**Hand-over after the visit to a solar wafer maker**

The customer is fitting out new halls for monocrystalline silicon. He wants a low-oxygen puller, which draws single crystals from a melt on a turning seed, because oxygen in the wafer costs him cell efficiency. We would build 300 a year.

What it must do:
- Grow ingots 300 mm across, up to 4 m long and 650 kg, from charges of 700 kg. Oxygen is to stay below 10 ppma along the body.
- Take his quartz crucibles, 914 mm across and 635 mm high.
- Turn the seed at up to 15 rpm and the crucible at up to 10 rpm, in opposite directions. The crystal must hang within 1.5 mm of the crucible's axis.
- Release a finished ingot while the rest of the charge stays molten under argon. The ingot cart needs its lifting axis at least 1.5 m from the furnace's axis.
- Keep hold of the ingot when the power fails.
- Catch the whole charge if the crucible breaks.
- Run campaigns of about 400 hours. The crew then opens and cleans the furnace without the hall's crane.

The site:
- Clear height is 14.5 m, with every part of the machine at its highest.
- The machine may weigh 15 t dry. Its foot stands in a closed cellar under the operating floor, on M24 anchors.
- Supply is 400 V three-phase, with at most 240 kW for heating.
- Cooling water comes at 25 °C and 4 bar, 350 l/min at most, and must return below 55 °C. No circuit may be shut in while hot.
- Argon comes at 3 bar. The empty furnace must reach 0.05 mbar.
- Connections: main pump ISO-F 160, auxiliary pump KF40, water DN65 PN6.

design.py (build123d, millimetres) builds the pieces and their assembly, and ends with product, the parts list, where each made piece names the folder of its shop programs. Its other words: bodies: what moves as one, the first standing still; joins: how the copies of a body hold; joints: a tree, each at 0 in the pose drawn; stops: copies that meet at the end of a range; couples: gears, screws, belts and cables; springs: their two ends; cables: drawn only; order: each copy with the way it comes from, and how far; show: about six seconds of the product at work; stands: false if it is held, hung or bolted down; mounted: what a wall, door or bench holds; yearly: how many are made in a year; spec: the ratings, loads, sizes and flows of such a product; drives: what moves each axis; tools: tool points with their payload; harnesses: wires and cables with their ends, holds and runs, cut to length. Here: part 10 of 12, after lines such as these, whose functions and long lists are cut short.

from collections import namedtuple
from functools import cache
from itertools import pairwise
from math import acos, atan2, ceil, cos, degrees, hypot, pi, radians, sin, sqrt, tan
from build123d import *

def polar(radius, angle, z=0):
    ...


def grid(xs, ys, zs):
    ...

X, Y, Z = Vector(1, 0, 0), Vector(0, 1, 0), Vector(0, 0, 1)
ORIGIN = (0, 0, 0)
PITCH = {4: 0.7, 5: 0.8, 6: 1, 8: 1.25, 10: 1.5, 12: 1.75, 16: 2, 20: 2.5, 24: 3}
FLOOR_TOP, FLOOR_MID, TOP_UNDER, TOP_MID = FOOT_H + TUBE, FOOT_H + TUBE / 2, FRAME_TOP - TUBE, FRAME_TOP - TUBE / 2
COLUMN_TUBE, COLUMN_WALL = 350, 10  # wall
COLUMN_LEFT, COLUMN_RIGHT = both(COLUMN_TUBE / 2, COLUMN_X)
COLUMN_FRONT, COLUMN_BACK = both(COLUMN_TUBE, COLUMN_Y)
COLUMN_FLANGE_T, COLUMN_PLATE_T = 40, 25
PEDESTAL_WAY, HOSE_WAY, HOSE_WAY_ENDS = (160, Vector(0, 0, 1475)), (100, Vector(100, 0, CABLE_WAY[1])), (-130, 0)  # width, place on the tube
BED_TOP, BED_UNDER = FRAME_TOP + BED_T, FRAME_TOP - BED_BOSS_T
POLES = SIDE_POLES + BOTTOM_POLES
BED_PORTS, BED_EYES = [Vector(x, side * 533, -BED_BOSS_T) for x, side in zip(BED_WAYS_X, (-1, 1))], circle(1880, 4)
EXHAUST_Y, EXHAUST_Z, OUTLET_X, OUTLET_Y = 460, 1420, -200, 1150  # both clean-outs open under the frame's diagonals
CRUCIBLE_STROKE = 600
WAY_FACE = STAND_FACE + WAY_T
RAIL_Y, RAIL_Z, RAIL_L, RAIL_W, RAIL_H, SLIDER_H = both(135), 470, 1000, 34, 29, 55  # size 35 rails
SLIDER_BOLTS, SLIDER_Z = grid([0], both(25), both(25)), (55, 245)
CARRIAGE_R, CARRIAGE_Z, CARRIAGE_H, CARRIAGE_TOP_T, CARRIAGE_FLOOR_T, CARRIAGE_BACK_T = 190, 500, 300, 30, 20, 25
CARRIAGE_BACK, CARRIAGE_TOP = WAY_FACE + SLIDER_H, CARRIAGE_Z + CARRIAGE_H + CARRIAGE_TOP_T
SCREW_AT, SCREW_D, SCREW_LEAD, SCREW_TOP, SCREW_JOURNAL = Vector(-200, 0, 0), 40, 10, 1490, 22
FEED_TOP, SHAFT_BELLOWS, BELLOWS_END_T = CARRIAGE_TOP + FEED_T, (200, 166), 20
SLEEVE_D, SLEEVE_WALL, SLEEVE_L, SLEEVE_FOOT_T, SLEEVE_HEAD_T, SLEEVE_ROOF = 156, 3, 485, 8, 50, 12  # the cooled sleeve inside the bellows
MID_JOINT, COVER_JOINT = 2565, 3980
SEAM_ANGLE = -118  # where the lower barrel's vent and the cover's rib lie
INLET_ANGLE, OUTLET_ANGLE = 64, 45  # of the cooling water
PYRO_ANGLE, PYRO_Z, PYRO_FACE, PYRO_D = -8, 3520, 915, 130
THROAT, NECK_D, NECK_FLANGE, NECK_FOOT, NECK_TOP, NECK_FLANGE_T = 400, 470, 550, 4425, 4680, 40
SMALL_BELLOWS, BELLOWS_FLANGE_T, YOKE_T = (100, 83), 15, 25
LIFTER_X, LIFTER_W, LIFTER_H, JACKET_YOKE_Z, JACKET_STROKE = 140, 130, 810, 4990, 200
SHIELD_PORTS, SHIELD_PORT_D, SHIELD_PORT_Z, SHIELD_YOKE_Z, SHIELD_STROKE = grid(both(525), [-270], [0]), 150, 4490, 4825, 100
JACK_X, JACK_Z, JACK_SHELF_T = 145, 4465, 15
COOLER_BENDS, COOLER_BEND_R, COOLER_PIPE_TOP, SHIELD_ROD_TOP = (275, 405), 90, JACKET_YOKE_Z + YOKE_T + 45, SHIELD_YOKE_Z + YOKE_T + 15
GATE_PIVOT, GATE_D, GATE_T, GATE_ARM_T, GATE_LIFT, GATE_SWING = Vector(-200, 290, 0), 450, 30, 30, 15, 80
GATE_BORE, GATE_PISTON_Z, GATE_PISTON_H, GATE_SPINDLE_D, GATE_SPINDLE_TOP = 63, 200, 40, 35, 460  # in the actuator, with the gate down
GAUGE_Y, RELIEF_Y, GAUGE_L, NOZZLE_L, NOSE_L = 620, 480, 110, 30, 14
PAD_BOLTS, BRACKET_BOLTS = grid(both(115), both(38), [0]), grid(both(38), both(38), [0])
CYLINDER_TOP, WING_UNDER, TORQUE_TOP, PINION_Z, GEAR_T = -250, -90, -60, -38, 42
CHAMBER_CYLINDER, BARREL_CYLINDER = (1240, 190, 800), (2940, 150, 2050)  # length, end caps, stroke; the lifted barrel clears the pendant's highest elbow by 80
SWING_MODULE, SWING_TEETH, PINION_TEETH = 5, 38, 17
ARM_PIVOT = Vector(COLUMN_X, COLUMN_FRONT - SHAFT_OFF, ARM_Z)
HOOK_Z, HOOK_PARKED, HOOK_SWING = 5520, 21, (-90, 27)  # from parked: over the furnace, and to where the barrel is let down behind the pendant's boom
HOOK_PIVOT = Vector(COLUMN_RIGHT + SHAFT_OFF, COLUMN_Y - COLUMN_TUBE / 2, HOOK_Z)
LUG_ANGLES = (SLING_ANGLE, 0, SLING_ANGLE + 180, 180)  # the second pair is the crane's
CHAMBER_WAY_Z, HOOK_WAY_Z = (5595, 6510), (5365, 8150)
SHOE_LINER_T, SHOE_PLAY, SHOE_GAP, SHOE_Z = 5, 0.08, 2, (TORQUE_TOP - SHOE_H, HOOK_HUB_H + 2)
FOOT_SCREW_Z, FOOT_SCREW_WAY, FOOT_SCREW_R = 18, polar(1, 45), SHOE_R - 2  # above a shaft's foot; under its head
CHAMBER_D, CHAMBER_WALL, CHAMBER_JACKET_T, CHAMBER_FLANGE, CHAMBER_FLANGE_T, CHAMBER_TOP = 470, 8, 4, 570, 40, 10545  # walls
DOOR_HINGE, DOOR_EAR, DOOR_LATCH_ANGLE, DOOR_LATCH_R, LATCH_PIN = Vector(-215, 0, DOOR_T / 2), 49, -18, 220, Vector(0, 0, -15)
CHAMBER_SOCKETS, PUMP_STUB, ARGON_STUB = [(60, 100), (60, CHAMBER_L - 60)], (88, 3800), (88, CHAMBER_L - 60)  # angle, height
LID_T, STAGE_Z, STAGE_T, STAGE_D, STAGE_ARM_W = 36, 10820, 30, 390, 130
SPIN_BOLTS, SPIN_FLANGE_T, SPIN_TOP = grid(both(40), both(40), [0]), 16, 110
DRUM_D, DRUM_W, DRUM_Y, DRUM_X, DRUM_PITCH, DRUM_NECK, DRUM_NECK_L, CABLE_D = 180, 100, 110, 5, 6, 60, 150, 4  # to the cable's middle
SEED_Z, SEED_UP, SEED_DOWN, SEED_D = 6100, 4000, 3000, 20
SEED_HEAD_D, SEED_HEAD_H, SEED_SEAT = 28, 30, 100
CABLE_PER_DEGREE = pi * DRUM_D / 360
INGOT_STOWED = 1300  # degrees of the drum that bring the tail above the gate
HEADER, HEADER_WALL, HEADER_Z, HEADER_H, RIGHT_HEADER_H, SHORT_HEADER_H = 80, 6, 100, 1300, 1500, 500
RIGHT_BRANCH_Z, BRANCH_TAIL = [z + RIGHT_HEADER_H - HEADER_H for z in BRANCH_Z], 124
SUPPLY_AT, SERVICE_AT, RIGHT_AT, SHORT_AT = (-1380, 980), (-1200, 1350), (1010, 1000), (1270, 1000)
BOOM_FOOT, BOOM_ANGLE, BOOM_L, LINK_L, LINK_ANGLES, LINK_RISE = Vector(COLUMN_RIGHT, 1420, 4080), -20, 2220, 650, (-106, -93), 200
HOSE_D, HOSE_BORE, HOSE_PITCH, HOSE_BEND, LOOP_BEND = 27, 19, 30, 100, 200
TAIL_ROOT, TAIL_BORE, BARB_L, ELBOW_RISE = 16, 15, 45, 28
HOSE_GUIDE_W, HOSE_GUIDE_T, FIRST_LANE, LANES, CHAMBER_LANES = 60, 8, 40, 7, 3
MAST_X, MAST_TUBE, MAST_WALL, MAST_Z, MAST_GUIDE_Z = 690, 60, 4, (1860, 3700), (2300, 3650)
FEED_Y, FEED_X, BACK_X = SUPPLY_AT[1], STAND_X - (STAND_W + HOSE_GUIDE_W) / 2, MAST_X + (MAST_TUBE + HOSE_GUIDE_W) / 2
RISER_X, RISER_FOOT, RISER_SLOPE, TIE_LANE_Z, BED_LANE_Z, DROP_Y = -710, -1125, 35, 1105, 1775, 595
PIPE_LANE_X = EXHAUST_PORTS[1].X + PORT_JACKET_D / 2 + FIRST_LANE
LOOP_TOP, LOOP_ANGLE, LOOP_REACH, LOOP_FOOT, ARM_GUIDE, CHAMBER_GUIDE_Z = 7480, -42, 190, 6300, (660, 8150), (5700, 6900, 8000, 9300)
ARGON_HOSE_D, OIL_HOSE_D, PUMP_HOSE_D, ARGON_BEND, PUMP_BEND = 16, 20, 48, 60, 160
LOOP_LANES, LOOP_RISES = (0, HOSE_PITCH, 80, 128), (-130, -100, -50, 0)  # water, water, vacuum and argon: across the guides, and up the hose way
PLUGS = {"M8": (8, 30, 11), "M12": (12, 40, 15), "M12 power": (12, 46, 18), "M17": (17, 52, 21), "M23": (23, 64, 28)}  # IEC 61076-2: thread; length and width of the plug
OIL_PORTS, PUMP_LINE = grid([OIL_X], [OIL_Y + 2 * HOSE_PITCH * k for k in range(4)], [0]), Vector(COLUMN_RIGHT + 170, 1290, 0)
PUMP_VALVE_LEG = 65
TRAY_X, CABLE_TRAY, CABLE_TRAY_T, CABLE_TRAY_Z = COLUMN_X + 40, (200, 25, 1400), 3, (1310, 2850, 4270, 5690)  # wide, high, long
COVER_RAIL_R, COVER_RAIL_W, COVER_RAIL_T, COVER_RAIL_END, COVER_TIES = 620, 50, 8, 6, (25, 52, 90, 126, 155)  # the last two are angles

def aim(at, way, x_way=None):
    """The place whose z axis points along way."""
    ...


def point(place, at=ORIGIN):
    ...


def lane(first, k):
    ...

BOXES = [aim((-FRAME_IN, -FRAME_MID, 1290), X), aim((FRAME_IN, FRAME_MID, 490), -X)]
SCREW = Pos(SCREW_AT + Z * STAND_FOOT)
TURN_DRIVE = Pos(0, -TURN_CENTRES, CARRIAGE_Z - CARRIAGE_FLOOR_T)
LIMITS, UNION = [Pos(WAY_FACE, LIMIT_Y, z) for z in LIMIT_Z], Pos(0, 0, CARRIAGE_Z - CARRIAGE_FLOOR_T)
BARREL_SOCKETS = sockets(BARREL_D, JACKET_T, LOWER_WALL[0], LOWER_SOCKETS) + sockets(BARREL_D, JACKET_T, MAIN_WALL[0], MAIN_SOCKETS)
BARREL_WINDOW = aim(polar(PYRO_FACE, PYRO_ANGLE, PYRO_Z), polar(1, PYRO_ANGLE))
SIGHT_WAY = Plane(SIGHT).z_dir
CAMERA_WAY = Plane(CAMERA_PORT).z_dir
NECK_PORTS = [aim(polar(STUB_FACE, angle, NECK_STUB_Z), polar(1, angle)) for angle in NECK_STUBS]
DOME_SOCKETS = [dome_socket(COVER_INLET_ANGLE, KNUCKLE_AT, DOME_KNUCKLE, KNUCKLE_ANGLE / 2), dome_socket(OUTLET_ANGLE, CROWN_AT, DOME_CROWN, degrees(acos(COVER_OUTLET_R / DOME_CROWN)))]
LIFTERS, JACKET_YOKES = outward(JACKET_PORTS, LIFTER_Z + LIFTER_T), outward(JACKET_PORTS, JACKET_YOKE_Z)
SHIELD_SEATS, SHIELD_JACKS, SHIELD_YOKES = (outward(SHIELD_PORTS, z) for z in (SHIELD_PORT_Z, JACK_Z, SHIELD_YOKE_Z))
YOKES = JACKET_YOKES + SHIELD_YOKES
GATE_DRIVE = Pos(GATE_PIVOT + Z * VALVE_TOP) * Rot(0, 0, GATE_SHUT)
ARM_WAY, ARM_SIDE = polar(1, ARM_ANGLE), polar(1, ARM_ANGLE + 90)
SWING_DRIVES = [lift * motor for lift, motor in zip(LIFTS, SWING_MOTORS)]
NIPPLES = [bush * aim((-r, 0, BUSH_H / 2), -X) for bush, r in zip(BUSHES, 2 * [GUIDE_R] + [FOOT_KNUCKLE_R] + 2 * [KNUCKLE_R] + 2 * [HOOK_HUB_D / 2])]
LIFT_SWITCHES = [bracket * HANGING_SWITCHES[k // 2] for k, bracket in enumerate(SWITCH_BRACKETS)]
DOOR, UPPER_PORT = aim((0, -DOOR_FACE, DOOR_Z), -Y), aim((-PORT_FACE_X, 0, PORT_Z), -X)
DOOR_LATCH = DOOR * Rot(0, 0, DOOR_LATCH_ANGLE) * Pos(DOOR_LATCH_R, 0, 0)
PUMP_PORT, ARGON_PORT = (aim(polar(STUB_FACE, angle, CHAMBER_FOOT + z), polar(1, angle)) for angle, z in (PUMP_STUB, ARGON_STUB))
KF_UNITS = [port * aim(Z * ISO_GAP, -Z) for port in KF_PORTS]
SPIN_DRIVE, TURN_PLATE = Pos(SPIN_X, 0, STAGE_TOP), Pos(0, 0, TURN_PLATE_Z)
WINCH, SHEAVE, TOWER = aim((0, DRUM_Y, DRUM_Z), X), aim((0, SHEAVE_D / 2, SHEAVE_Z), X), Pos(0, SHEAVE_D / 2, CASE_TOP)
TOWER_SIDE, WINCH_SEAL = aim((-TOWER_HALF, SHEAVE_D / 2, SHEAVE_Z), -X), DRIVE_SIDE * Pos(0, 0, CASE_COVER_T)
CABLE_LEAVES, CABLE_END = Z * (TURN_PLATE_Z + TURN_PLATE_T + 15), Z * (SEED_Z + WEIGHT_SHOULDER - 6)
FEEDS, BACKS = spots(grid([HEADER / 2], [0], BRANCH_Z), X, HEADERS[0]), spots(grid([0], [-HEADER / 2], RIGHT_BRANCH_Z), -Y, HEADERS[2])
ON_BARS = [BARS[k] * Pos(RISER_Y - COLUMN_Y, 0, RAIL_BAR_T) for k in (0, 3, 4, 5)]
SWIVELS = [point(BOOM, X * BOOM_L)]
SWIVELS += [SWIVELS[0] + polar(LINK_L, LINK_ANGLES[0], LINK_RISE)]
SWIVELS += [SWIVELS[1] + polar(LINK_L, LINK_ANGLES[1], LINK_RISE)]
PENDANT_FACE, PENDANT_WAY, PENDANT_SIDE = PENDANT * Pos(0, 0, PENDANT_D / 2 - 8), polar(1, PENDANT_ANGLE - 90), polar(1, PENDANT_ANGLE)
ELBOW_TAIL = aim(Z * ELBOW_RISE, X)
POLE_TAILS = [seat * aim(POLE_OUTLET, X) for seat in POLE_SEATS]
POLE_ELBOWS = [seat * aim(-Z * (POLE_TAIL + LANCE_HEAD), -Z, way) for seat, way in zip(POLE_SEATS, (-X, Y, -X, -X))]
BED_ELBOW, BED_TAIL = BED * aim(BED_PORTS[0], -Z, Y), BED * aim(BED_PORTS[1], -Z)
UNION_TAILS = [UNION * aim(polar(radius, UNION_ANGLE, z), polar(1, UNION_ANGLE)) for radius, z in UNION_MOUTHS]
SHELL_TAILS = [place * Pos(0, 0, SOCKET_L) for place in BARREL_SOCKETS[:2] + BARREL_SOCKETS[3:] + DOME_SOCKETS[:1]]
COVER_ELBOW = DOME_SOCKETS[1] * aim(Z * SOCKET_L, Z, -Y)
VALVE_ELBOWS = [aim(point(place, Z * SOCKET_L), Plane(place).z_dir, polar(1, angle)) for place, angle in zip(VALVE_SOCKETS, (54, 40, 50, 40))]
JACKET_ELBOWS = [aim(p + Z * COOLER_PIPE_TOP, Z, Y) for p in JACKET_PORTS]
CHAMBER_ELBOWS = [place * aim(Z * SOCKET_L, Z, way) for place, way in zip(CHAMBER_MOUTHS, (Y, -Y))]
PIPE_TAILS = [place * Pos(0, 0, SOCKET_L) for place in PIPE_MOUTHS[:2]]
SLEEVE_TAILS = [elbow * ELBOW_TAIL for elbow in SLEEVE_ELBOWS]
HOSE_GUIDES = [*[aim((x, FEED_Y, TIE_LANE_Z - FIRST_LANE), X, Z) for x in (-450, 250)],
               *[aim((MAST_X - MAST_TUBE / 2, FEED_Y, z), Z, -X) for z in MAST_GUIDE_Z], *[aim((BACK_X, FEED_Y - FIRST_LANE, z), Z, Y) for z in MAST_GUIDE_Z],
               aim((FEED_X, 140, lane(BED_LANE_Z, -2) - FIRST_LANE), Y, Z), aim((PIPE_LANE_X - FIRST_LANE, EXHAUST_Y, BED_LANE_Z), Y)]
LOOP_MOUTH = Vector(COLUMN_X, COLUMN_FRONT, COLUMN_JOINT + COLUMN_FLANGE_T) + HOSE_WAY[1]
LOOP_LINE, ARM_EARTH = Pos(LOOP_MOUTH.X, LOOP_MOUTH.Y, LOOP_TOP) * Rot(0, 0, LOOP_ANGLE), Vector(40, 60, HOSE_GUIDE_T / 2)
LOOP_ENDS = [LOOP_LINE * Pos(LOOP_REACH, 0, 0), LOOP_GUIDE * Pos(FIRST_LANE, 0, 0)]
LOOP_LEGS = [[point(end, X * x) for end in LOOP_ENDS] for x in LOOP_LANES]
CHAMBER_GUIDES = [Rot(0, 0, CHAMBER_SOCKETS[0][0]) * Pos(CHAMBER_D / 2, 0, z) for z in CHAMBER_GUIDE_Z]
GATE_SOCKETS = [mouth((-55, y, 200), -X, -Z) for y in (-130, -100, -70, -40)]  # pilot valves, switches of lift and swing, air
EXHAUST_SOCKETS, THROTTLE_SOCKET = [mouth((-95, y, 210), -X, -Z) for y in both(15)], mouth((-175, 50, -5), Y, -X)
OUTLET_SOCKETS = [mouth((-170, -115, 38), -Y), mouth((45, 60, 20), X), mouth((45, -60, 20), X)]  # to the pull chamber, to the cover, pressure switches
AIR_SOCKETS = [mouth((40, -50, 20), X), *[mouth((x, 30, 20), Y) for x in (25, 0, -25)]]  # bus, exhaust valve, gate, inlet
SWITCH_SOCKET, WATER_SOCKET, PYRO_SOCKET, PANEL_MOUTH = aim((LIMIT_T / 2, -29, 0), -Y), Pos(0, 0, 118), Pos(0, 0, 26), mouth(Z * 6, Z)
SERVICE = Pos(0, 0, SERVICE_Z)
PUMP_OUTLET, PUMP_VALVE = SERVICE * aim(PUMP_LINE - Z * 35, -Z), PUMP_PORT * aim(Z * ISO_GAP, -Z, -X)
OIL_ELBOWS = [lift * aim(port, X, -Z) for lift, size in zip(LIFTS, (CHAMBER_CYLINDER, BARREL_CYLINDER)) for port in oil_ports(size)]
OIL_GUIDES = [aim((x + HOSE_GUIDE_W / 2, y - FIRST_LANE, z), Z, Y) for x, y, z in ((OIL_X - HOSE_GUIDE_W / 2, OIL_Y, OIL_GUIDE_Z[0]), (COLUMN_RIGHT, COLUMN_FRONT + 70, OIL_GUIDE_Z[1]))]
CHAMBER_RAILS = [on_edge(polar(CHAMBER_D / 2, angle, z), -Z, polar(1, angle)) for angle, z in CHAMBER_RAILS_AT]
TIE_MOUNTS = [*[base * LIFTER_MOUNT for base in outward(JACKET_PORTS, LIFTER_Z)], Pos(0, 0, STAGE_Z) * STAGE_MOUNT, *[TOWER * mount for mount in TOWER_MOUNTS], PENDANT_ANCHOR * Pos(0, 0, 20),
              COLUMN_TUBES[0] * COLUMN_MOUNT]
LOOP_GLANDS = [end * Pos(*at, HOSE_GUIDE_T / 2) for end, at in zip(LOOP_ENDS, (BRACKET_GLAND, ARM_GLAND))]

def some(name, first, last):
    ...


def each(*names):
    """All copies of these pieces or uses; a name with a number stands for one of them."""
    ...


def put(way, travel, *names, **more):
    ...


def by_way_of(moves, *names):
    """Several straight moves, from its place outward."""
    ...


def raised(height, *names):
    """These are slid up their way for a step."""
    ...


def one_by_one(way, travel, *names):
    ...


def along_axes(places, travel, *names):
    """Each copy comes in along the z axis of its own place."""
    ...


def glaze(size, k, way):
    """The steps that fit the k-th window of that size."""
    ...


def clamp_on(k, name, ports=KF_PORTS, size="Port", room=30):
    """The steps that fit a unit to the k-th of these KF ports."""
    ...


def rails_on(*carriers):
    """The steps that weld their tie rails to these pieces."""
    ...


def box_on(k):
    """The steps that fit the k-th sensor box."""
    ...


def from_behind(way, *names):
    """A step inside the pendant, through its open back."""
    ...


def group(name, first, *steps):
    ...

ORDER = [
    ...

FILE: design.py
    *[by_way_of([-Z * 138, Y * 70, -Z * 1000, -Y * 130, X * 1200], name) for name in ("Bus insulator-2", "@bus 2")],
    *one_by_one(-Z, 60, *some("Insulator screw", 1, 2)), put(X, 40, "Electrode tail-1"), by_way_of([X * 40, Y * 100], "Electrode tail-2"), *one_by_one(-Z, 20, *some("Hose elbow", 1, 2)),
    # Barrels and hot zone
    group("lower barrel", "Foot flange", *one_by_one(Z, 500, "Lower liner", "Water baffle-4", "Lower jacket", "Spigot flange-1"),
          *along_axes(BARREL_SOCKETS[:3], 150, "Water socket"), put(polar(1, SEAM_ANGLE), 100, "Vent plug-1")),
    put(Z, 200, "Barrel seal-1"), put(Z, 200, "@lower barrel"), *one_by_one(Z, 100, "Barrel bolt"),
    put(Z, 600, "Floor felt"), put(Z, 600, "Spill tray"), put(Z, 600, "Shaft felt", "Exhaust duct"), put(Z, 600, "Side heater post", "Bottom heater post"),
    put(Z, 700, "Bottom heater"), put(Z, 100, "Side heater"), put(Z, 1100, "Heater bolt"),
    *one_by_one(Z, 1700, "Hot liner", "Side felt", "Sight felt"),
    *one_by_one(Z, 2450, "Pedestal rod", "Support tray", "Susceptor", "Crucible", "Melt"), *one_by_one(Z, 200, "Zone cover", "Top felt"),
    group("main barrel", "Recess flange-1", *one_by_one(Z, 1400, "Main liner", *some("Water baffle", 1, 3), "Main jacket", "Spigot flange-2"),
          *along_axes([*BARREL_SOCKETS[3:], BARREL_WINDOW], 150, "Water socket-4", "Water socket-5", "Barrel nozzle"),
          *[put(polar(1, angle), 150, lug) for angle, lug in zip(LUG_ANGLES, each("Barrel lug"))]),
    put(Z, 1500, "Barrel seal-2", "Joint pin-1"), put(Z, 1500, "@main barrel"), put(Z, 100, "Barrel seal-3", "Joint pin-2"),
    # Cover, cooling jacket and heat shield
    group("cooling jacket", "Cooler foot ring", *one_by_one(Z, 400, "Cooler outer cone", "Cooler divider", "Cooler inner cone", "Cooler top ring"), put(Z, 50, "Cooler pipe")),
    group("heat shield", "Shield carrier", *one_by_one(Z, 750, "Seat felt", "Heat shield", "Shield felt", "Shield cone")),
    *[group(f"hanger bellows {k}", copy, put(-Z, 30, f"Bellows flange-{k}"), put(-Z, 30, f"Bellows seal-{k}"))
      for k, copy in enumerate(each("Jacket bellows", "Shield bellows"), 1)],
    group("cover", "Recess flange-2", *one_by_one(Z, 500, "Inner knuckle", "Inner dome", "Cover divider", "Outer knuckle", "Outer dome", "Cover neck"),
          *along_axes(NECK_PORTS, 150, "Neck stub"),
          put(Z, 350, "Jacket port", "Cover stay", "Shield port", "Melt port-1"), *one_by_one(CAMERA_WAY, 350, "Melt port-2", "Camera stand"),
          put(polar(1, SEAM_ANGLE), 700, "Cover rib-1"), put(-polar(1, SEAM_ANGLE), 700, "Cover rib-2"), *along_axes(DOME_SOCKETS, 60, "Water socket-6", "Water socket-7"),
          *one_by_one(SIGHT_WAY, 200, "Sight nozzle", "Sight flange"), put(Z, 100, "Lifter base", "Jack shelf", "Pyrometer stand"), put(Y, 400, "Cover rail"),
          *one_by_one(SIGHT_WAY, 100, "Sight seal-1", "Sight glass", "Sight seal-2", "Sight ring", "Sight filter"), put(SIGHT_WAY, 60, "Sight screw"),
          *glaze("Small", 1, Z), put(Z, 250, "Pyrometer"), *glaze("Small", 4, CAMERA_WAY), put(CAMERA_WAY, 150, "Camera"),
          put(Z, 250, "Shield bush"), put(-Z, 1200, "@cooling jacket"), put(-Z, 1200, "Shield rod"), put(-Z, 1200, "@heat shield"), put(-Z, 60, "Carrier nut"),
          *[put(Z, 600, f"@hanger bellows {k}") for k in (1, 2, 3, 4)], put(Z, 600, *some("Bellows screw", 1, 16)), put(Z, 100, "Hanger seal"),
          *[put(Z, 600, f"Shield jack-{k}", f"Jack nut-{k}") for k in (1, 2)], put(Z, 120, "Jack screw"), put(Z, 200, "Jacket yoke", "Shield yoke"),
          *[put(X * side, 300, f"Lifter-{k}", f"Lifter slide-{k}") for k, side in ((1, -1), (2, 1))], put(Z, 100, "Lifter screw"),
          *one_by_one(-Z, 60, "Yoke screw", "Jack nut screw"), put(Z, 350, "Hanger nut"), *along_axes([place * aim(ORIGIN, -Y) for place in YOKES], 50, "Hanger set screw")),
    put(Z, 900, "@cover"), *glaze("Large", 1, polar(1, PYRO_ANGLE)), put(Z, 300, "Cooler elbow"), *along_axes(SHELL_TAILS, 40, "Hose tail"), *along_axes([COVER_ELBOW], 20, "Hose elbow-12"),
    *clamp_on(2, "Vacuum gauge-2"), *clamp_on(3, "Relief valve-1"), *clamp_on(4, "Argon nozzle-1"),
    *along_axes(TIE_MOUNTS[:2], 10, "Tie mount"), *box_on(3), put(Z, 20, "Earth screw-4"),
    # Isolation valve
    group("gate", "Gate disc", put(Z, 50, "Gate arm"), put(Z, 60, "Gate screw")),
    group("valve", "Valve floor", *one_by_one(Z, 50, "Valve wall", "Valve roof"), put(Y, 50, "Hatch frame"), put(-Y, 60, "Valve sight"), put(X, 80, "Gauge stub", "Relief stub"),
          put(-Z, 30, "Floor lid"), put(Z, 30, "Roof lid"), put(-Z, 30, "Drain nipple", "Water socket-8", "Water socket-9"), put(Z, 30, "Water socket-10", "Water socket-11"),
          put(Z, 50, "Chamber pin", "Throat seal-3", "Actuator seal"), {"put": ["Throat seal-2"], "path": [[0, 0, 40], [0, 1100, 0]]}, put(Y, 700, "@gate"),
          put(Z, 250, "Gate actuator", "Gate piston", "Gate spindle"), *one_by_one(Z, 60, "Actuator screw"),
          by_way_of([Z * -16, Y * 550], "Gate nut"),
          *one_by_one(Y, 50, "Hatch seal", "Valve hatch"), put(Y, 50, "Hatch screw"), *glaze("Small", 2, -Y), *clamp_on(1, "Vacuum gauge-1"), *clamp_on(6, "Relief valve-2"),
          put(-Z, 50, "Hose elbow-6", "Hose elbow-7", "Drain plug-1"), put(Z, 50, "Hose elbow-8", "Hose elbow-9"), put(-Y, 50, "Drain plug-2", "Drain plug-3")),
    put(Z, 50, "Throat seal-1"), put(Z, 800, "@valve"), *one_by_one(-Z, 70, "Neck screw-1", *some("Neck screw", 4, 12)),
    *[by_way_of([-Z * 70, polar(900, angle)], f"Neck screw-{k}") for k, angle in ((2, 38), (3, 60))],
    # Lifts and arms
    group("chamber cylinder", ["Chamber cylinder", "Chamber piston rod"], put(Y, 30, *some("Cylinder bracket", 1, 2)), put(Y, 60, *some("Bracket screw", 1, 8)),
          put(Z, 300, "Stay guide"), put(Z, 50, "Stay guide screw")),
    group("barrel cylinder", ["Barrel cylinder", "Barrel piston rod"], put(-X, 30, *some("Cylinder bracket", 3, 4)), put(-X, 60, *some("Bracket screw", 9, 16))),
    group("upper shoe", "Upper shoe", put(-Y, 40, "Shoe liner-3"), put(Y, 40, "Shoe liner-4")),
    *[group(f"swing drive {k}", carrier, put(-way, 40, f"Shoe liner-{liner}"), put(way, 40, f"Shoe liner-{liner + 1}"), put(-Z, 80, f"Bearing outer ring-{k + 1}", f"Bearing inner ring-{k + 1}"),
            put(-Z, 120, f"Swing motor-{k}", f"Swing motor shaft-{k}"), put(Z, 60, *some("Swing motor screw", 4 * k - 3, 4 * k)))
      for k, carrier, way, liner in ((1, "Chamber shoe", X, 5), (2, "Lower shoe", Y, 1))],
    *[by_way_of([Z * (CYLINDER_TOP + 3 * SHOE_LINER_T - z), X * 400], name) for z, name in zip(SHOE_Z[::-1], ("@upper shoe", "@swing drive 2"))],
    by_way_of([Z * (CHAMBER_WAY_Z[1] - CHAMBER_WAY_Z[0]), -Y * 400], "@swing drive 1"), put(-Y, 120, "@chamber cylinder"), put(X, 200, "@barrel cylinder"),
    group("boom", "Boom foot", put(X, 50, "Pendant boom"), *rails_on("Pendant boom")), put(X, 30, "@boom"),
    *[by_way_of([X * 55, Z * p.Y * 2, Y * 400], bolt) for p, bolt in zip(PAD_BOLTS, each("Boom bolt"))],
    put(-Y, 200, "Top guide", "Shaft guide"), put(Z, 130, *some("Shaft bush", 1, 2)), *along_axes(NIPPLES[:2], 10, "Grease nipple"),
    put(-Y, 250, *some("Pad bolt", 1, 16)), put(X, 60, *some("Pad bolt", 17, 24)),
    by_way_of([-Z * 180, Vector(200, 60), Z * 4500], "Chamber stay"), put(Z, 70, "Stay screw"),
    put(Z, 70, "Swing pinion"), *along_axes([drive * aim(ORIGIN, -Y) for drive in SWING_DRIVES], 20, "Pinion set screw"),
    put(Z, 80, "Thrust seat-1", "Thrust race-1"), put(Z, 80, "Thrust seat-2", "Thrust race-2"),
    group("hook arm", "Hook web", put(-Z, 50, "Hook flange-1"), put(Z, 700, "Hook flange-2"), put(-polar(1, HOOK_PARKED), 100, "Hook hub"), put(-Z, 50, "Hook pin"),
          put(-Z, 120, "Shaft bush-6"), put(Z, 120, "Shaft bush-7"), put(-Z, 150, "Swing gear-2"), put(-Z, 60, *some("Gear screw", 7, 12)),
          *along_axes(NIPPLES[5:], 10, *some("Grease nipple", 6, 7))),
    {**by_way_of([Z * 200, X * 600], "@hook arm"), "aside": raised(250, "Upper shoe", *some("Shoe liner", 3, 4))}, put(Z, 900, "Hook shaft"), put(-Y, 150, "Shoe pin"),
    put(-FOOT_SCREW_WAY.rotate(Axis.Z, 90), 70, "Foot screw-2"),
    group("swing arm", "Arm spine", put(-ARM_WAY, 100, "Foot knuckle", "Arm knuckle"), put(-Z, 50, "Tube cap-10"), put(Z, 50, "Tube cap-11"),
          put(ARM_WAY, 100, "Arm beam"), put(ARM_WAY, 100, "Arm edge"),
          *[put(ARM_SIDE * side, 100, *each(name)[::side][:len(each(name)) // 2]) for name in ("Arm web", "Long rib", "Short rib", "Arm cheek") for side in (1, -1)],
          put(ARM_SIDE, 100, "Arm guide"), put(Z, 200, "Hose saddle"), put(Z, 120, *some("Shaft bush", 3, 5)), put(-Z, 50, "Swing gear-1"), put(-Z, 60, *some("Gear screw", 1, 6)),
          put(-ARM_WAY, 50, *some("Grease nipple", 3, 5))),
    {"put": ["@swing arm"], "path": [[0, 0, 60], [0, -600, 0]]}, put(Z, 3000, "Chamber shaft"), put(-FOOT_SCREW_WAY, 70, "Foot screw-1"), put(Z, 50, "Shaft cap"), put(Z, 100, "Cap bolt"),
    # Pull chamber
    group("pull chamber", "Chamber foot", *one_by_one(Z, 5700, "Chamber tube", "Chamber jacket", "Chamber crown"), put(-Y, 200, "Door nozzle"), put(-X, 200, "Port nozzle"),
          put(Plane(PUMP_PORT).z_dir, 100, "Pump stub-1", "Argon stub"), put(polar(1, CHAMBER_SOCKETS[0][0]), 80, "Water socket-12", "Water socket-13", "Chamber guide"),
          *along_axes(CHAMBER_ELBOWS, 50, "Hose elbow-10", "Hose elbow-11"), put(-ARM_WAY, 100, "Chamber lug"),
          *[put(Plane(place).y_dir, 100, copy) for place, copy in zip(CHAMBER_RAILS, each("Chamber rail"))],
          put(-Y, 100, "Door hinge", "Door catch"), put(-Y, 50, "Swing bolt"), put(Plane(DOOR_LATCH).y_dir * -1, 60, "Latch pin"),
          *one_by_one(-Y, 100, "Door seal", "Chamber door"), put(Z, 200, "Door pin"), put(-Y, 60, "Door knob"), *glaze("Small", 3, -Y),
          *one_by_one(-X, 50, "Port seal", "Port cover"), put(-X, 50, "Port screw"), *glaze("Large", 2, -X), put(Z, 50, "Throat seal-4")),
    by_way_of([Z * 800, ARM_WAY * 800], "@pull chamber"), put(ARM_SIDE, 60, *some("Lug bolt", 1, 6)), put(-ARM_SIDE, 60, *some("Lug bolt", 7, 12)),
    put(Z, 60, "Coupling screw-1", "Coupling screw-3"), by_way_of([Z * 130, polar(900, 35)], "Coupling screw-2"),
    # Pull head
    group("seed", "Seed weight", put(-Z, 80, "Cable stop"), put(-Z, 60, "Seed chuck"), by_way_of([Z * (SEED_HEAD_H + 2), Y * -200], "Ingot")), put(Z, 7400, "@seed"),
    group("head bellows", "Head bellows", put(-Z, 30, "Bellows flange-5"), put(Z, 30, "Bellows flange-6"), put(-Z, 30, "Bellows seal-5"), put(Z, 30, "Bellows seal-6")),
    group("sheave", "Cable sheave", put(-X, 40, "Bearing outer ring-5", "Bearing inner ring-5"), put(-X, 30, "Bore circlip-2")),
    group("tower", "Tower foot", put(Z, 50, "Sheave tower"), *one_by_one(X, 100, "Bore seal-5", "Load pin"), put(X, 40, "Load pin screw"), put(-X, 100, "@sheave"),
          *one_by_one(-X, 60, "Shaft circlip-2", "Cover seal-3", "Tower cover"), put(-X, 40, "Tower cover screw")),
    group("drum", "Cable drum", put(-X, 25, "Anchor screw")),
    group("winch shaft", "Winch shaft", put(Y, 30, "Feather key-1"), put(-Y, 30, "Feather key-2"), *one_by_one(-X, 350, "@drum", "Traverse nut", "Tail sleeve"),
          put(-X, 30, "Bearing outer ring-4", "Bearing inner ring-4"), put(-X, 200, "Tail cover"), *one_by_one(X, 30, "Traverse screw")),
    group("winch", "Drum case", put(-Z, 40, "Cable guide"),
          put(-X, 30, "Cover seal-1"), put(-X, 500, "@winch shaft"), put(-X, 50, *some("Cover screw", 1, 6)),
          *one_by_one(X, 300, "Cover seal-2", "Drive cover", "Bore seal-4"), put(X, 50, *some("Cover screw", 7, 14)), put(X, 300, "Winch seal", "Winch seal rotor"),
          *one_by_one(X, 38, "Winch seal screw"), put(Y, 100, "Output key"), put(X, 200, "Winch reducer", "Winch motor", "Winch output"),
          *one_by_one(-X, 40, "Reducer screw"),
          *one_by_one(-Z, 50, "Bore seal-3", "Turn plate"), put(-Z, 50, "Case screw"), put(Z, 100, "Balance weight"), put(-Z, 70, "Balance bolt"),
          put(Z, 50, "Tower seal"), put(Z, 100, "@tower"), put(Z, 40, "Tower screw"), put(Z, 50, "Slip ring rotor", "Slip ring"),
          *one_by_one(Z, 40, "Slip ring screw")),
    group("conduit", "Head conduit", *one_by_one(-X, 80, "Conduit foot", "Loop gland-3")),
    group("head", "Chamber lid", put(Z, 50, "@head bellows"), *one_by_one(Z, 28, *some("Bellows screw", 17, 20)), put(Z, 50, "Head seal", "Head seal rotor"),
          *one_by_one(-Z, 28, *some("Bellows screw", 21, 24)), put(Z, 100, "Levelling stud"), put(Z, 350, *some("Levelling nut", 1, 4)), put(Z, 200, *some("Levelling nut", 5, 8)),
          put(Z, 200, "Levelling stage"), put(Z, 100, *some("Levelling nut", 9, 12), "Head seal screw"), put(Z, 220, "Spin motor", "Spin motor shaft"),
          *one_by_one(-Z, 170, "Spin motor screw"), put(Z, 50, "Bore seal-1"), put(Z, 100, "Head pulley", "Spin pulley"), put(-Y, 40, "Spin set screw"),
          put(Z, 100, "Rotor screw", "Bore seal-2"), {"put": each("Head belt"), "in_place": "wound"}, put(Z, 100, "@winch"), *one_by_one(-Z, 95, "Turn plate screw"),
          put(X, 300, "@conduit"), put(Z, 80, "Conduit screw")),
    put(Z, 100, "@head"), *one_by_one(Z, 70, "Lid screw"),
    # Water, argon and pendant
    *[group(name.lower(), name, put(-Z, 30, f"Header cap-{2 * k - 1}"), put(Z, 30, f"Header cap-{2 * k}"))
      for k, name in enumerate(("Supply header", "Service header", "Right header", "Short header"), 1)],
    group("supply bank", "@supply header", *rails_on("Supply header"), put(X, 40, *some("Branch valve", 1, 13))),
    put(-X, 100, "Left header bar", "Service header bar"), put(X, 100, "Right header bar"), put(-X, 300, "@supply bank"), put(-X, 300, "@service header"), put(X, 200, "@right header"),
    put(-X, 100, "Supply bend"), put(Y, 400, "Main pipe-1", "Main pipe-2"), put(X, 100, "Main pipe-3"), put(X, 100, "@short header"), put(Y, 400, "Main flange"),
    put(Y, 400, "Stop valve"), *one_by_one(-Y, 65, "Main bolt"), *one_by_one(Y, 35, "Main nut"),
    put(-Y, 20, *some("Return valve", 1, 13), *some("Branch valve", 14, 18)), put(Y, 40, *some("Return valve", 14, 18), "Safety valve"),
    put(-X, 40, "Water sensor-1", "Water sensor-2"), put(X, 40, "Water sensor-3", "Water sensor-4"),
    group("gas panel", "Gas manifold-1", put(-Z, 30, "Argon regulator"), put(Z, 30, "Argon valve"), put(Z, 30, "Flow controller"), *one_by_one(Z, 30, "Outlet manifold", "Chamber riser", "Argon riser"),
          put(-Y, 30, "Gas plug"), put(X, 30, "Gas panel"), put(X, 30, "Manifold screw")),
    put(-X, 200, "@gas panel"), put(-X, 200, "Panel screw"), put(-X, 200, "Air unit", "Pipe clamp"), put(Z, 100, "Argon outlet"), put(-Z, 50, "Argon filter"), put(-X, 200, "Bar screw"),
    *[step for k, angle, onward in zip((1, 2), (BOOM_ANGLE, LINK_ANGLES[0]), LINK_ANGLES)
      for step in (put(polar(1, angle), 100, f"Lower elbow-{k}", f"Upper elbow-{k}"), put(polar(1, onward), 100, f"Pendant link-{k}"))],
    put(polar(1, LINK_ANGLES[1]), 100, "Upper elbow-3", "Pendant coupling"), put(-Z, 20, "Elbow set screw"),
    group("pendant", "Pendant shell", put(PENDANT_WAY, 50, "Pendant front"), put(-PENDANT_WAY, 50, "Pendant post"),
          put(PENDANT_WAY, 80, "Touch screen", "Power button", "Reset button", "Start button", "Stop button-1"), put(Z, 40, "Signal lamp"),
          put(-PENDANT_WAY, 150, "Screen screw", *some("Device nut", 1, 4)), from_behind(-Z, "Device nut-5"),
          put(-PENDANT_SIDE, 30, "Pendant handle-1"), put(PENDANT_SIDE, 30, "Pendant handle-2"),
          from_behind(PENDANT_SIDE, "Pendant screw-5", "Pendant screw-6"), from_behind(-PENDANT_SIDE, "Pendant screw-7", "Pendant screw-8")),
    put(-Z, 200, "@pendant"), from_behind(-Z, *some("Pendant screw", 1, 4)),

    # Cooling hoses
    *along_axes(HOSE_GUIDES + OIL_GUIDES + CHAMBER_GUIDES + LOOP_ENDS, 20, "Hose grommet", "Chamber grommet", "Loop grommet"),
    # Wiring, oil and vacuum lines
    *clamp_on(5, "Argon nozzle-2", room=26), *clamp_on(1, "Pump valve", [PUMP_PORT], "Pump"), put(Z, 60, "Door switch"), put(-Y, 50, "Door switch screw"), put(Y, 80, "Drum switch"),
    *along_axes(OIL_ELBOWS + LOOP_GLANDS, 15, "Oil elbow", *some("Loop gland", 1, 2)), *along_axes(TIE_MOUNTS[2:], 10, *some("Tie mount", 3, 7)), *box_on(4), put(Z, 20, "Earth screw-5"),
    *along_axes(BOXES, 30, "Terminal lid"), put(X, 30, *some("Terminal lid screw", 1, 2)), put(-X, 30, *some("Terminal lid screw", 3, 4)),
    put(-PENDANT_WAY, 30, "Pendant back"), put(-PENDANT_WAY, 30, *some("Pendant screw", 9, 12)),
]

JOINTS = [
    {"name": "crucible lift", "type": "slide", "on": "frame", "moves": "carriage", "at": (WAY_FACE + RAIL_H, RAIL_Y[0], CARRIAGE_Z + SLIDER_Z[0]), "axis": Z,
     "range": [0, CRUCIBLE_STROKE], "after": {"winch": 300, "jacket lift": JACKET_STROKE, "shield lift": SHIELD_STROKE}},
    {"name": "lift screw", "type": "hinge", "on": "frame", "moves": "lift screw", "at": point(SCREW), "axis": Z},
    {"name": "crucible turn", "type": "hinge", "on": "carriage", "moves": "crucible", "at": (0, 0, CARRIAGE_TOP), "axis": Z},
    {"name": "crucible motor", "type": "hinge", "on": "carriage", "moves": "crucible motor pulley", "at": point(TURN_DRIVE), "axis": Z},
    {"name": "jacket lift", "type": "slide", "on": "frame", "moves": "cooling jacket", "at": point(JACKET_YOKES[1], (LIFTER_X - 30, 0, 60)), "axis": Z, "range": [0, JACKET_STROKE]},
    {"name": "shield lift", "type": "slide", "on": "frame", "moves": "heat shield", "at": point(SHIELD_YOKES[1], (JACK_X, 0, -20)), "axis": Z, "range": [0, SHIELD_STROKE],
     "after": {"jacket lift": JACKET_STROKE}},
    {"name": "gate lift", "type": "slide", "on": "frame", "moves": "gate piston", "at": point(GATE_DRIVE, Z * (GATE_PISTON_Z + 30)), "axis": Z, "range": [-GATE_LIFT, 0],
     "after": {"winch": INGOT_STOWED, "gate swing": -GATE_SWING}},
    {"name": "gate swing", "type": "hinge", "on": "gate piston", "moves": "gate", "at": point(GATE_DRIVE, Z * (GATE_PISTON_Z + 30)), "axis": Z, "range": [-GATE_SWING, 0],
     "after": {"winch": INGOT_STOWED}},
    {"name": "chamber lift", "type": "slide", "on": "frame", "moves": "chamber ram", "at": ARM_PIVOT, "axis": Z, "range": [0, CHAMBER_CYLINDER[2]]},
    {"name": "chamber swing", "type": "hinge", "on": "chamber ram", "moves": "pull chamber", "at": ARM_PIVOT, "axis": Z, "range": [-100, 0], "after": {"winch": INGOT_STOWED, "chamber lift": 780}},
    {"name": "chamber pinion", "type": "hinge", "on": "chamber ram", "moves": "chamber pinion", "at": point(SWING_DRIVES[0], Z * WING_UNDER), "axis": Z},
    {"name": "barrel lift", "type": "slide", "on": "frame", "moves": "barrel ram", "at": HOOK_PIVOT, "axis": Z, "range": [0, BARREL_CYLINDER[2]]},
    {"name": "hook swing", "type": "hinge", "on": "barrel ram", "moves": "hook arm", "at": HOOK_PIVOT, "axis": Z, "range": list(HOOK_SWING),
     "after": {"winch": INGOT_STOWED, "chamber lift": 780, "chamber swing": -100, "barrel lift": 300}},
    {"name": "hook pinion", "type": "hinge", "on": "barrel ram", "moves": "hook pinion", "at": point(SWING_DRIVES[1], Z * WING_UNDER), "axis": Z},
    {"name": "door", "type": "hinge", "on": "pull chamber", "moves": "door", "at": point(DOOR, DOOR_HINGE), "axis": -Z, "range": [0, 90],
     "after": {"door knob": 1080, "swing bolt": 90}, "holds_by": "hand"},
    {"name": "swing bolt", "type": "hinge", "on": "pull chamber", "moves": "swing bolt", "at": point(DOOR_LATCH, LATCH_PIN), "axis": Plane(DOOR_LATCH).y_dir, "range": [0, 90],
     "after": {"door knob": 1080}, "holds_by": "hand"},
    {"name": "door knob", "type": "screw", "on": "swing bolt", "moves": "door knob", "at": point(DOOR_LATCH, Z * 35), "axis": -Y, "pitch": PITCH[12], "range": [0, 5400], "comes_out": True},
    {"name": "seed turn", "type": "hinge", "on": "pull chamber", "moves": "head", "at": (0, 0, STAGE_Z), "axis": Z},
    {"name": "spin motor", "type": "hinge", "on": "pull chamber", "moves": "spin pulley", "at": point(SPIN_DRIVE, Z * SPIN_TOP), "axis": Z},
    {"name": "winch", "type": "hinge", "on": "head", "moves": "winch", "at": point(WINCH_SEAL), "axis": -X,
     "range": [-round(SEED_DOWN / CABLE_PER_DEGREE), round(SEED_UP / CABLE_PER_DEGREE)]},
    {"name": "drum traverse", "type": "slide", "on": "winch", "moves": "drum", "at": point(WINCH), "axis": -X, "range": [-32, 43]},
    {"name": "sheave", "type": "hinge", "on": "head", "moves": "sheave", "at": point(SHEAVE), "axis": X},
    {"name": "seed lift", "type": "cord", "on": "head", "moves": "seed", "at": CABLE_LEAVES, "axis": -Z, "range": [-SEED_UP, SEED_DOWN]},
    *[{"name": name, "type": "hinge", "on": on, "moves": moves, "at": at + Z * up * LINK_RISE / 2, "axis": Z, "range": span, "holds_by": each(*pair)} for name, on, moves, at, up, span, pair in (
        ("pendant shoulder", "frame", "inner link", SWIVELS[0], 1, [0, 120], ("Lower elbow-1", "Upper elbow-1")),
        ("pendant elbow", "inner link", "outer link", SWIVELS[1], 1, [-5, 120], ("Lower elbow-2", "Upper elbow-2")),
        ("pendant turn", "outer link", "pendant", SWIVELS[2], -1, [-60, 60], ("Upper elbow-3", "Pendant coupling")))],
]

COUPLES = [
    {"follows": "lift screw", "drive": "crucible lift", "ratio": -360 / SCREW_LEAD, "between": each("Ball screw", "Ball nut"), "unit": True},
    {"follows": "crucible motor", "drive": "crucible turn", "between": each("Crucible motor pulley", "Crucible pulley"), "belt": "Crucible belt-1"},
    {"follows": "chamber pinion", "drive": "chamber swing", "ratio": -SWING_TEETH / PINION_TEETH, "between": ["Swing pinion-1", "Swing gear-1"]},
    {"follows": "hook pinion", "drive": "hook swing", "ratio": -SWING_TEETH / PINION_TEETH, "between": ["Swing pinion-2", "Swing gear-2"]},
    {"follows": "spin motor", "drive": "seed turn", "between": each("Spin pulley", "Head pulley"), "belt": "Head belt-1"},
    {"follows": "drum traverse", "drive": "winch", "ratio": DRUM_PITCH / 360, "between": each("Cable drum", "Traverse nut")},
    {"follows": "seed lift", "drive": "winch", "ratio": -CABLE_PER_DEGREE, "drum": "Cable drum-1"},
]

DRIVES = [
    {"joint": "crucible lift", "by": each("Crucible lift motor", "Crucible lift output"), "rated": 40000, "peak": 60000, "speed": 8, "brake": True},
    {"joint": "crucible turn", "by": each("Crucible turn motor", "Crucible turn output"), "rated": 135, "peak": 270, "speed": 90, "brake": False},  # what the belt carries
    {"joint": "jacket lift", "by": ["Lifter-2", "Lifter slide-2"], "rated": 6000, "peak": 12000, "speed": 5, "brake": True},
    {"joint": "shield lift", "by": ["Shield jack-2", "Jack nut-2"], "rated": 5000, "peak": 10000, "speed": 3, "brake": True},
    {"joint": "gate lift", "by": each("Gate actuator", "Gate piston"), "rated": 1200, "peak": 1200, "speed": 15, "brake": False},
    {"joint": "gate swing", "by": each("Gate piston", "Gate spindle"), "rated": 40, "peak": 40, "speed": 20, "brake": False},
    {"joint": "chamber lift", "by": each("Chamber cylinder", "Chamber piston rod"), "rated": 75000, "peak": 120000, "speed": 15, "brake": True},  # 63 and 100 bar; a cylinder's brake is its holding valve
    {"joint": "barrel lift", "by": each("Barrel cylinder", "Barrel piston rod"), "rated": 58000, "peak": 92000, "speed": 20, "brake": True},
    {"joint": "chamber swing", "by": ["Swing motor-1", "Swing motor shaft-1"], "rated": 520, "peak": 800, "speed": 6, "brake": True},
    {"joint": "hook swing", "by": ["Swing motor-2", "Swing motor shaft-2"], "rated": 520, "peak": 800, "speed": 6, "brake": True},
    {"joint": "seed turn", "by": each("Spin motor", "Spin motor shaft"), "rated": 140, "peak": 280, "speed": 135, "brake": False},
    {"joint": "winch", "by": each("Winch reducer", "Winch output"), "rated": 1350, "peak": 2000, "speed": 12, "brake": True},
]

SPRINGS = [
    {"copy": "Shaft bellows-1", "from": ["carriage", (0, 0, FEED_TOP + BELLOWS_END_T)], "to": ["frame", (0, 0, BED_UNDER - SLEEVE_HEAD_T)]},
    *[{"copy": copy, "from": ["frame", point(seat, Z * BELLOWS_FLANGE_T)], "to": [body, point(top)]} for copy, seat, top, body in
      zip(each("Jacket bellows", "Shield bellows"), LIFTERS + SHIELD_SEATS, YOKES, 2 * ["cooling jacket"] + 2 * ["heat shield"])],
]

STOPS = [
    {"joint": "door", "at": 90, "between": each("Chamber door", "Door hinge")},
    {"joint": "swing bolt", "at": 90, "between": each("Swing bolt", "Door catch")},
]


def hose(*way, diameter=HOSE_D, finish="black rubber"):
    """A hose along these corners. A body's name carries the corners after it, and a number is the radius that they are bent to."""
    body, bend, corners = "frame", HOSE_BEND, []
    for item in way:
        if isinstance(item, str):
            body = item
        elif isinstance(item, int):
            bend = item
        else:
            corners.append((body, Vector(item), bend))
    ways = [(b[1] - a[1]).normalized() for a, b in zip(corners, corners[1:])]
    through = [[*corners[0][:2], ways[0]]]
    for (body, corner, bend), before, after in zip(corners[1:], ways, ways[1:]):
        tangent = max(10, bend * tan(radians(before.get_angle(after)) / 2))
        through += [[body, corner - before * tangent, before], [body, corner + after * tangent, after]]
    return {"d": diameter, "finish": finish, "through": [*through, [*corners[-1][:2], ways[-1]]]}


def off(tail, straight, root=TAIL_ROOT):
    """A hose's end on this tail, and its first corner."""
    return [point(tail, Z * root), point(tail, Z * straight)]


def onto(tail, straight, root=TAIL_ROOT):
    return off(tail, straight, root)[::-1]


def feed(valve, z):
    """From a valve of the supply header up behind the frame to the lane at z. The lower valves rise further to the right."""
    end, foot = off(FEEDS[valve], RISER_FOOT - SUPPLY_AT[0] - HEADER / 2, BRANCH_TAIL)
    x = lane(RISER_X, (valve > LANES) - valve)
    return [end, foot, (x, FEED_Y, foot.Z + (x - foot.X) * tan(radians(RISER_SLOPE))), (x, FEED_Y, z)]


def up_mast(valve, top):
    """Along the rear tie and up the mast; those that go on to the cover pass in front of the pendant's boom."""
    x, z = lane(MAST_X - MAST_TUBE / 2 - FIRST_LANE, -valve), lane(TIE_LANE_Z, valve)
    return [*feed(valve, z), (x, FEED_Y, z), (x, FEED_Y, top), *([(x, FEED_Y - 100, COVER_JOINT)] if top == MAST_Z[1] else [])]


def under_bed(k):
    """In through the frame's rear, over the cross pipe and along the drive stand, in the k-th lane from below."""
    z = lane(BED_LANE_Z, k)
    return [*feed(LANES + 1 + k, z - 70), (FEED_X + 55, FEED_Y, z - 70), (FEED_X + 55, 770, z - 70), (FEED_X, 580, z)]


def back(valve, x, y, z):
    """Down in front of the right rear leg to a valve of the right header."""
    corner, end = onto(BACKS[valve], 275, BRANCH_TAIL)
    return [(x, y, z), (x, y, end.Z), corner, end]


def down_mast(k, z):
    """Down the mast in the k-th lane from the front, and in through the frame's rear."""
    y, low = lane(FEED_Y, k), lane(PEDESTAL_WAY[1].Z + COLUMN_PLATE_T, LANES - 1 - k)
    return [(BACK_X, y, z), (BACK_X, y, low), *back(k, BACK_X, lane(DROP_Y, k), low)]


def over_pipe(k, y, z):
    """Over the cross pipe in the k-th lane from the right."""
    x, turn = lane(PIPE_LANE_X, 3 - k), lane(DROP_Y, k + 1)
    return [(x, y, z), (x, turn, BED_LANE_Z), *back(LANES + k, lane(BACK_X, 1), turn, BED_LANE_Z)]


def in_column(k, z=None):
    """Where the k-th line of the loop rises in the column; without z, where it turns toward the hose way."""
    return point(LOOP_LINE, (-110 - LOOP_LANES[k], 0, (z or LOOP_MOUTH.Z + LOOP_RISES[k]) - LOOP_TOP))

def chamber_loop(k, rise, bend=HOSE_BEND):
    """Out of the column, and through a hanging loop that gives the pull chamber its lift and swing."""
    fixed, moving = LOOP_LEGS[k]
    foot, radius = LOOP_FOOT + LOOP_LANES[k], int(hypot(fixed.X - moving.X, fixed.Y - moving.Y) / 2) - 10
    return [(fixed.X, fixed.Y, in_column(k).Z), fixed, "chamber ram", radius, (fixed.X, fixed.Y, foot), "pull chamber", (moving.X, moving.Y, foot), bend, moving + Z * rise]


def on_chamber(k, z):
    """In the k-th lane of the pull chamber's guides."""
    return polar(lane(CHAMBER_D / 2 + FIRST_LANE, k), CHAMBER_SOCKETS[0][0], z)


HOSES = [  # EPDM, 19 x 27, which also insulates the electrodes from the headers
    # Electrodes
    *[hose(*under_bed(k), (FEED_X, POLES[pole].Y, lane(BED_LANE_Z, k)), *onto(POLE_ELBOWS[pole] * ELBOW_TAIL, 110)) for k, pole in enumerate((3, 2, 0))],
    hose(*feed(6, lane(TIE_LANE_Z, 6)), (0, FEED_Y, lane(TIE_LANE_Z, 6)), *onto(POLE_ELBOWS[1] * ELBOW_TAIL, FEED_Y - POLES[1].Y)),
    *[hose(*off(POLE_TAILS[pole], 100), (280, POLES[pole].Y, BED_LANE_Z), *over_pipe(k, POLES[pole].Y, BED_LANE_Z)) for k, pole in ((0, 0), (2, 2), (3, 3))],
    # The rear electrode's water goes on through the jackets of cross pipe and port pipes
    hose(*off(POLE_TAILS[1], 120), (150, 680, point(PIPE_TAILS[0]).Z - 160), *onto(PIPE_TAILS[0], 160)),
    hose(90, *off(PIPE_TAILS[1], 130), (point(PIPE_TAILS[1], Z * 130).X, lane(DROP_Y, 5), BED_UNDER - 168), *back(11, lane(BACK_X, 1), lane(DROP_Y, 5), BED_UNDER - 168)),
    # Base plate
    hose(*under_bed(4), (FEED_X, -280, lane(BED_LANE_Z, 4)), *onto(BED_ELBOW * ELBOW_TAIL, 100)),
    hose(*off(BED_TAIL, 168), (BED_PORTS[1].X, lane(DROP_Y, 6), BED_UNDER - 168), *back(12, lane(BACK_X, 1), lane(DROP_Y, 6), BED_UNDER - 168)),
    # Crucible shaft, and on through the sleeve in its bellows: the hoses hang at their full length when the carriage is down
    hose(*under_bed(3), (FEED_X, 80, lane(BED_LANE_Z, 3)), *[(-600, y, lane(BED_LANE_Z, 3)) for y in (-120, -322)],
         "carriage", LOOP_BEND, (-600, -322, point(UNION_TAILS[0]).Z), *onto(UNION_TAILS[0], 323)),
    hose("carriage", LOOP_BEND, *off(UNION_TAILS[1], 307), (-570, -322, point(UNION_TAILS[1]).Z), "frame", (-570, -322, 1710), HOSE_BEND,
         (-150, -322, 1710), *onto(SLEEVE_TAILS[0], 242)),
    hose(*off(SLEEVE_TAILS[1], 242), (300, 0, 1710), (lane(PIPE_LANE_X, 2), 0, 1710), *over_pipe(1, 250, BED_LANE_Z)),
    # Lower barrel, main barrel and cover
    hose(*up_mast(5, TOP_UNDER), *onto(SHELL_TAILS[0], 205)), hose(*off(SHELL_TAILS[1], 182), *down_mast(0, point(SHELL_TAILS[1]).Z)),
    hose(*up_mast(4, MAST_GUIDE_Z[0] + 50), *onto(SHELL_TAILS[2], 215)), hose(*off(SHELL_TAILS[3], 182), *down_mast(1, point(SHELL_TAILS[3]).Z)),
    hose(*up_mast(3, MAST_Z[1]), *onto(SHELL_TAILS[4], 265)), hose(*off(COVER_ELBOW * ELBOW_TAIL, 100), polar(COVER_RAIL_R + 20, OUTLET_ANGLE, 4570), (BACK_X, BACK_X, NECK_FOOT), *down_mast(2, NECK_FOOT)),
    # Floor and roof of the isolation valve
    *[hose(*up_mast(2 - k, MAST_Z[1]), *onto(elbow * ELBOW_TAIL, 635)) for k, elbow in enumerate(VALVE_ELBOWS[::2])],
    *[hose(*off(elbow * ELBOW_TAIL, 665), *down_mast(3 + k, point(elbow * ELBOW_TAIL).Z)) for k, elbow in enumerate(VALVE_ELBOWS[1::2])],
    # Cooling jacket
    hose(*up_mast(0, MAST_Z[1]), "cooling jacket", LOOP_BEND, (640, 900, COOLER_PIPE_TOP + 100), *onto(JACKET_ELBOWS[0] * ELBOW_TAIL, 400)),
    hose("cooling jacket", LOOP_BEND, *off(JACKET_ELBOWS[1] * ELBOW_TAIL, 250), (BACK_X, BACK_X, COOLER_PIPE_TOP + 100), down_mast(5, COOLER_PIPE_TOP + 100)[0],
         "frame", HOSE_BEND, *down_mast(5, 0)[1:]),
    # Pull chamber
    hose(*off(FEEDS[LANES], 280, BRANCH_TAIL), *[(-1090, 1200, z) for z in (1150, 1500)], (-900, 1175, 1500), (-890, 1040, 1650), (-760, 1040, 1800), in_column(0, 1950), in_column(0), *chamber_loop(0, 140),
         *onto(CHAMBER_ELBOWS[0] * ELBOW_TAIL, 3230)),
    hose(*back(6, BACK_X, lane(DROP_Y, 6), 1500)[::-1], (BACK_X, 1300, 1500), (-380, 1300, 1540), (-540, 1200, 1540), in_column(1, 1540), in_column(1), *chamber_loop(1, 175),
         *onto(CHAMBER_ELBOWS[1] * ELBOW_TAIL, 2120)),

    # Auxiliary pumping: wire-reinforced hose 40 x 48
    hose(PUMP_BEND, point(SERVICE, PUMP_LINE), PUMP_LINE + Z * 1200, (COLUMN_RIGHT + 60, 1190, 1440), in_column(2, 1520), in_column(2), *chamber_loop(2, 180, PUMP_BEND),
         *[point(PUMP_VALVE, (0, -y, -PUMP_VALVE_LEG)) for y in (280, PUMP_VALVE_LEG)], diameter=PUMP_HOSE_D),

    # Argon to the pull chamber's top: braided PTFE hose
    hose(ARGON_BEND, point(ON_BARS[3] * OUTLET_SOCKETS[0]), point(ON_BARS[3] * OUTLET_SOCKETS[0], Z * 100),
         *grid([COLUMN_LEFT - 60], [COLUMN_FRONT + COLUMN_TUBE / 2], (LOOP_TOP, LOOP_MOUTH.Z)), in_column(3), *chamber_loop(3, 175, ARGON_BEND),
         on_chamber(2, ARM_GUIDE[1] + 175), on_chamber(2, CHAMBER_GUIDE_Z[-1] + 100), point(ARGON_PORT, (0, -300, 115)), point(ARGON_PORT, Z * 115),
         point(KF_UNITS[4], -Z * NOZZLE_L), diameter=ARGON_HOSE_D),
]


# ---- Harnesses ----
SERVO_CABLE, SMALL_SERVO_CABLE = ("8x1.0 screened robot cable", 11), ("8x0.5 screened robot cable", 9)  # power, brake and encoder in one jacket
TRUNK_CABLE, CONTROL_CABLE, SENSOR_CABLE, BUS_CABLE = ("19x0.5 robot cable", 11.4), ("12x0.75 cable", 10.5), ("4x0.34 cable", 5.2), ("4x0.5 screened cable", 6)
DATA_CABLE, EARTH_CABLE, AIR_HOSE, PILOT_HOSE, ARGON_HOSE = ("Cat6", 6.5), ("1x6 flex cable", 5), ("PU hose 8", 8), ("PU hose 6x4", 6), ("PTFE hose 12", 12)
CHAIN_CABLE, OIL_HOSE, END_LENGTHS = ("2x0.25 cable", 4), ("hydraulic hose DN8", OIL_HOSE_D), {"ferrule": 5, "screw": 2, "ring M6": 11}
WIRE_D, CABLE_BEND = 2, 8  # the bend in diameters
SENSOR_COLOURS = {1: "brown", 2: "white", 3: "blue", 4: "black"}
TRUNK_COLOURS = {15: "white", 7: "grey-pink", 5: "green", 4: "red-blue", 16: "yellow", 8: "white-green", 3: "grey", 14: "brown-green", 17: "pink",
                 9: "white-yellow", 2: "red", 13: "yellow-brown", 11: "black", 10: "white-grey", 1: "violet", 18: "grey-brown"}  # pins 4 and 2 of each port in turn
CORE_COLOURS = ("brown", "blue", "white", "green", "yellow", "grey", "pink", "red", "black", "violet")
SWITCHES = [place * SWITCH_SOCKET for place in LIMITS + LIFT_SWITCHES]
GATE_PLUGS, AIR_PLUGS = [GATE_DRIVE * place for place in GATE_SOCKETS], [ON_BARS[0] * place for place in AIR_SOCKETS]
EXHAUST_PLUGS = [Pos(OUTLET_X, OUTLET_Y, EXHAUST_Z) * place for place in EXHAUST_SOCKETS]
PEDESTAL_PORTS = {1: ("exhaust valve", 0.1, "exhaust open", "exhaust is open"), 2: ("supply water 1", 0.04, "supply water 1"), 3: ("supply water 2", 0.04, "supply water 2"),
                  7: ("throttle valve", 1.7, "throttle set", "throttle angle")}
STRIP_NETS = ({1: "+24V", 3: "0V", 5: "crucible down", 7: "+24V", 9: "0V", 11: "crucible up"},
              {1: "+24V", 2: "water flows", 4: "+24V", 5: "0V", 6: "return water 1", 9: "+24V", 10: "0V", 11: "return water 2"})
STOP_NETS = {13: "floor stop 1 out", 14: "floor stop 1 back", 15: "floor stop 2 out", 16: "floor stop 2 back"}
FRAME_WIRED, COVER_WIRED, ALL_WIRED = "Earth screw-1", "Earth screw-4", "Earth screw-5"  # the steps after which harnesses are laid
SURFACE = CABLE_TRAY[1] + COLUMN_BACK + 15  # of the bundles on the trays

# An end or a hold: where the free length starts, which way, and to which side of its seat a tied bundle lies
Stop = namedtuple("Stop", "name copy entry at way up", defaults=[None])


def plug(name, copy, kind, place, exit_way=None):
    """A round plug in the socket at this place; with an exit way it is angled."""
    seat, (_, long, across) = Plane(place), PLUGS.get(kind) or PLUGS[kind.split()[0]]
    entry = {"on": each(copy)[0], "by": kind, "at": seat.origin, "out": seat.z_dir, "keyed": "numbered tags", "fitted_in_place": True}
    if exit_way is None:
        return Stop(name, entry["on"], entry, seat.origin + seat.z_dir * long, seat.z_dir)
    return Stop(name, entry["on"], {**entry, "exit": exit_way}, seat.origin + seat.z_dir * 0.6 * long + exit_way * across / 2, exit_way)


def bare_end(name, copy, kind, place, **more):
    seat, copy = Plane(place), each(copy)[0]
    return Stop(name, copy, {"on": copy, "by": kind, "at": seat.origin, "out": seat.z_dir, **more}, point(place, Z * END_LENGTHS.get(kind, 0)), seat.z_dir)
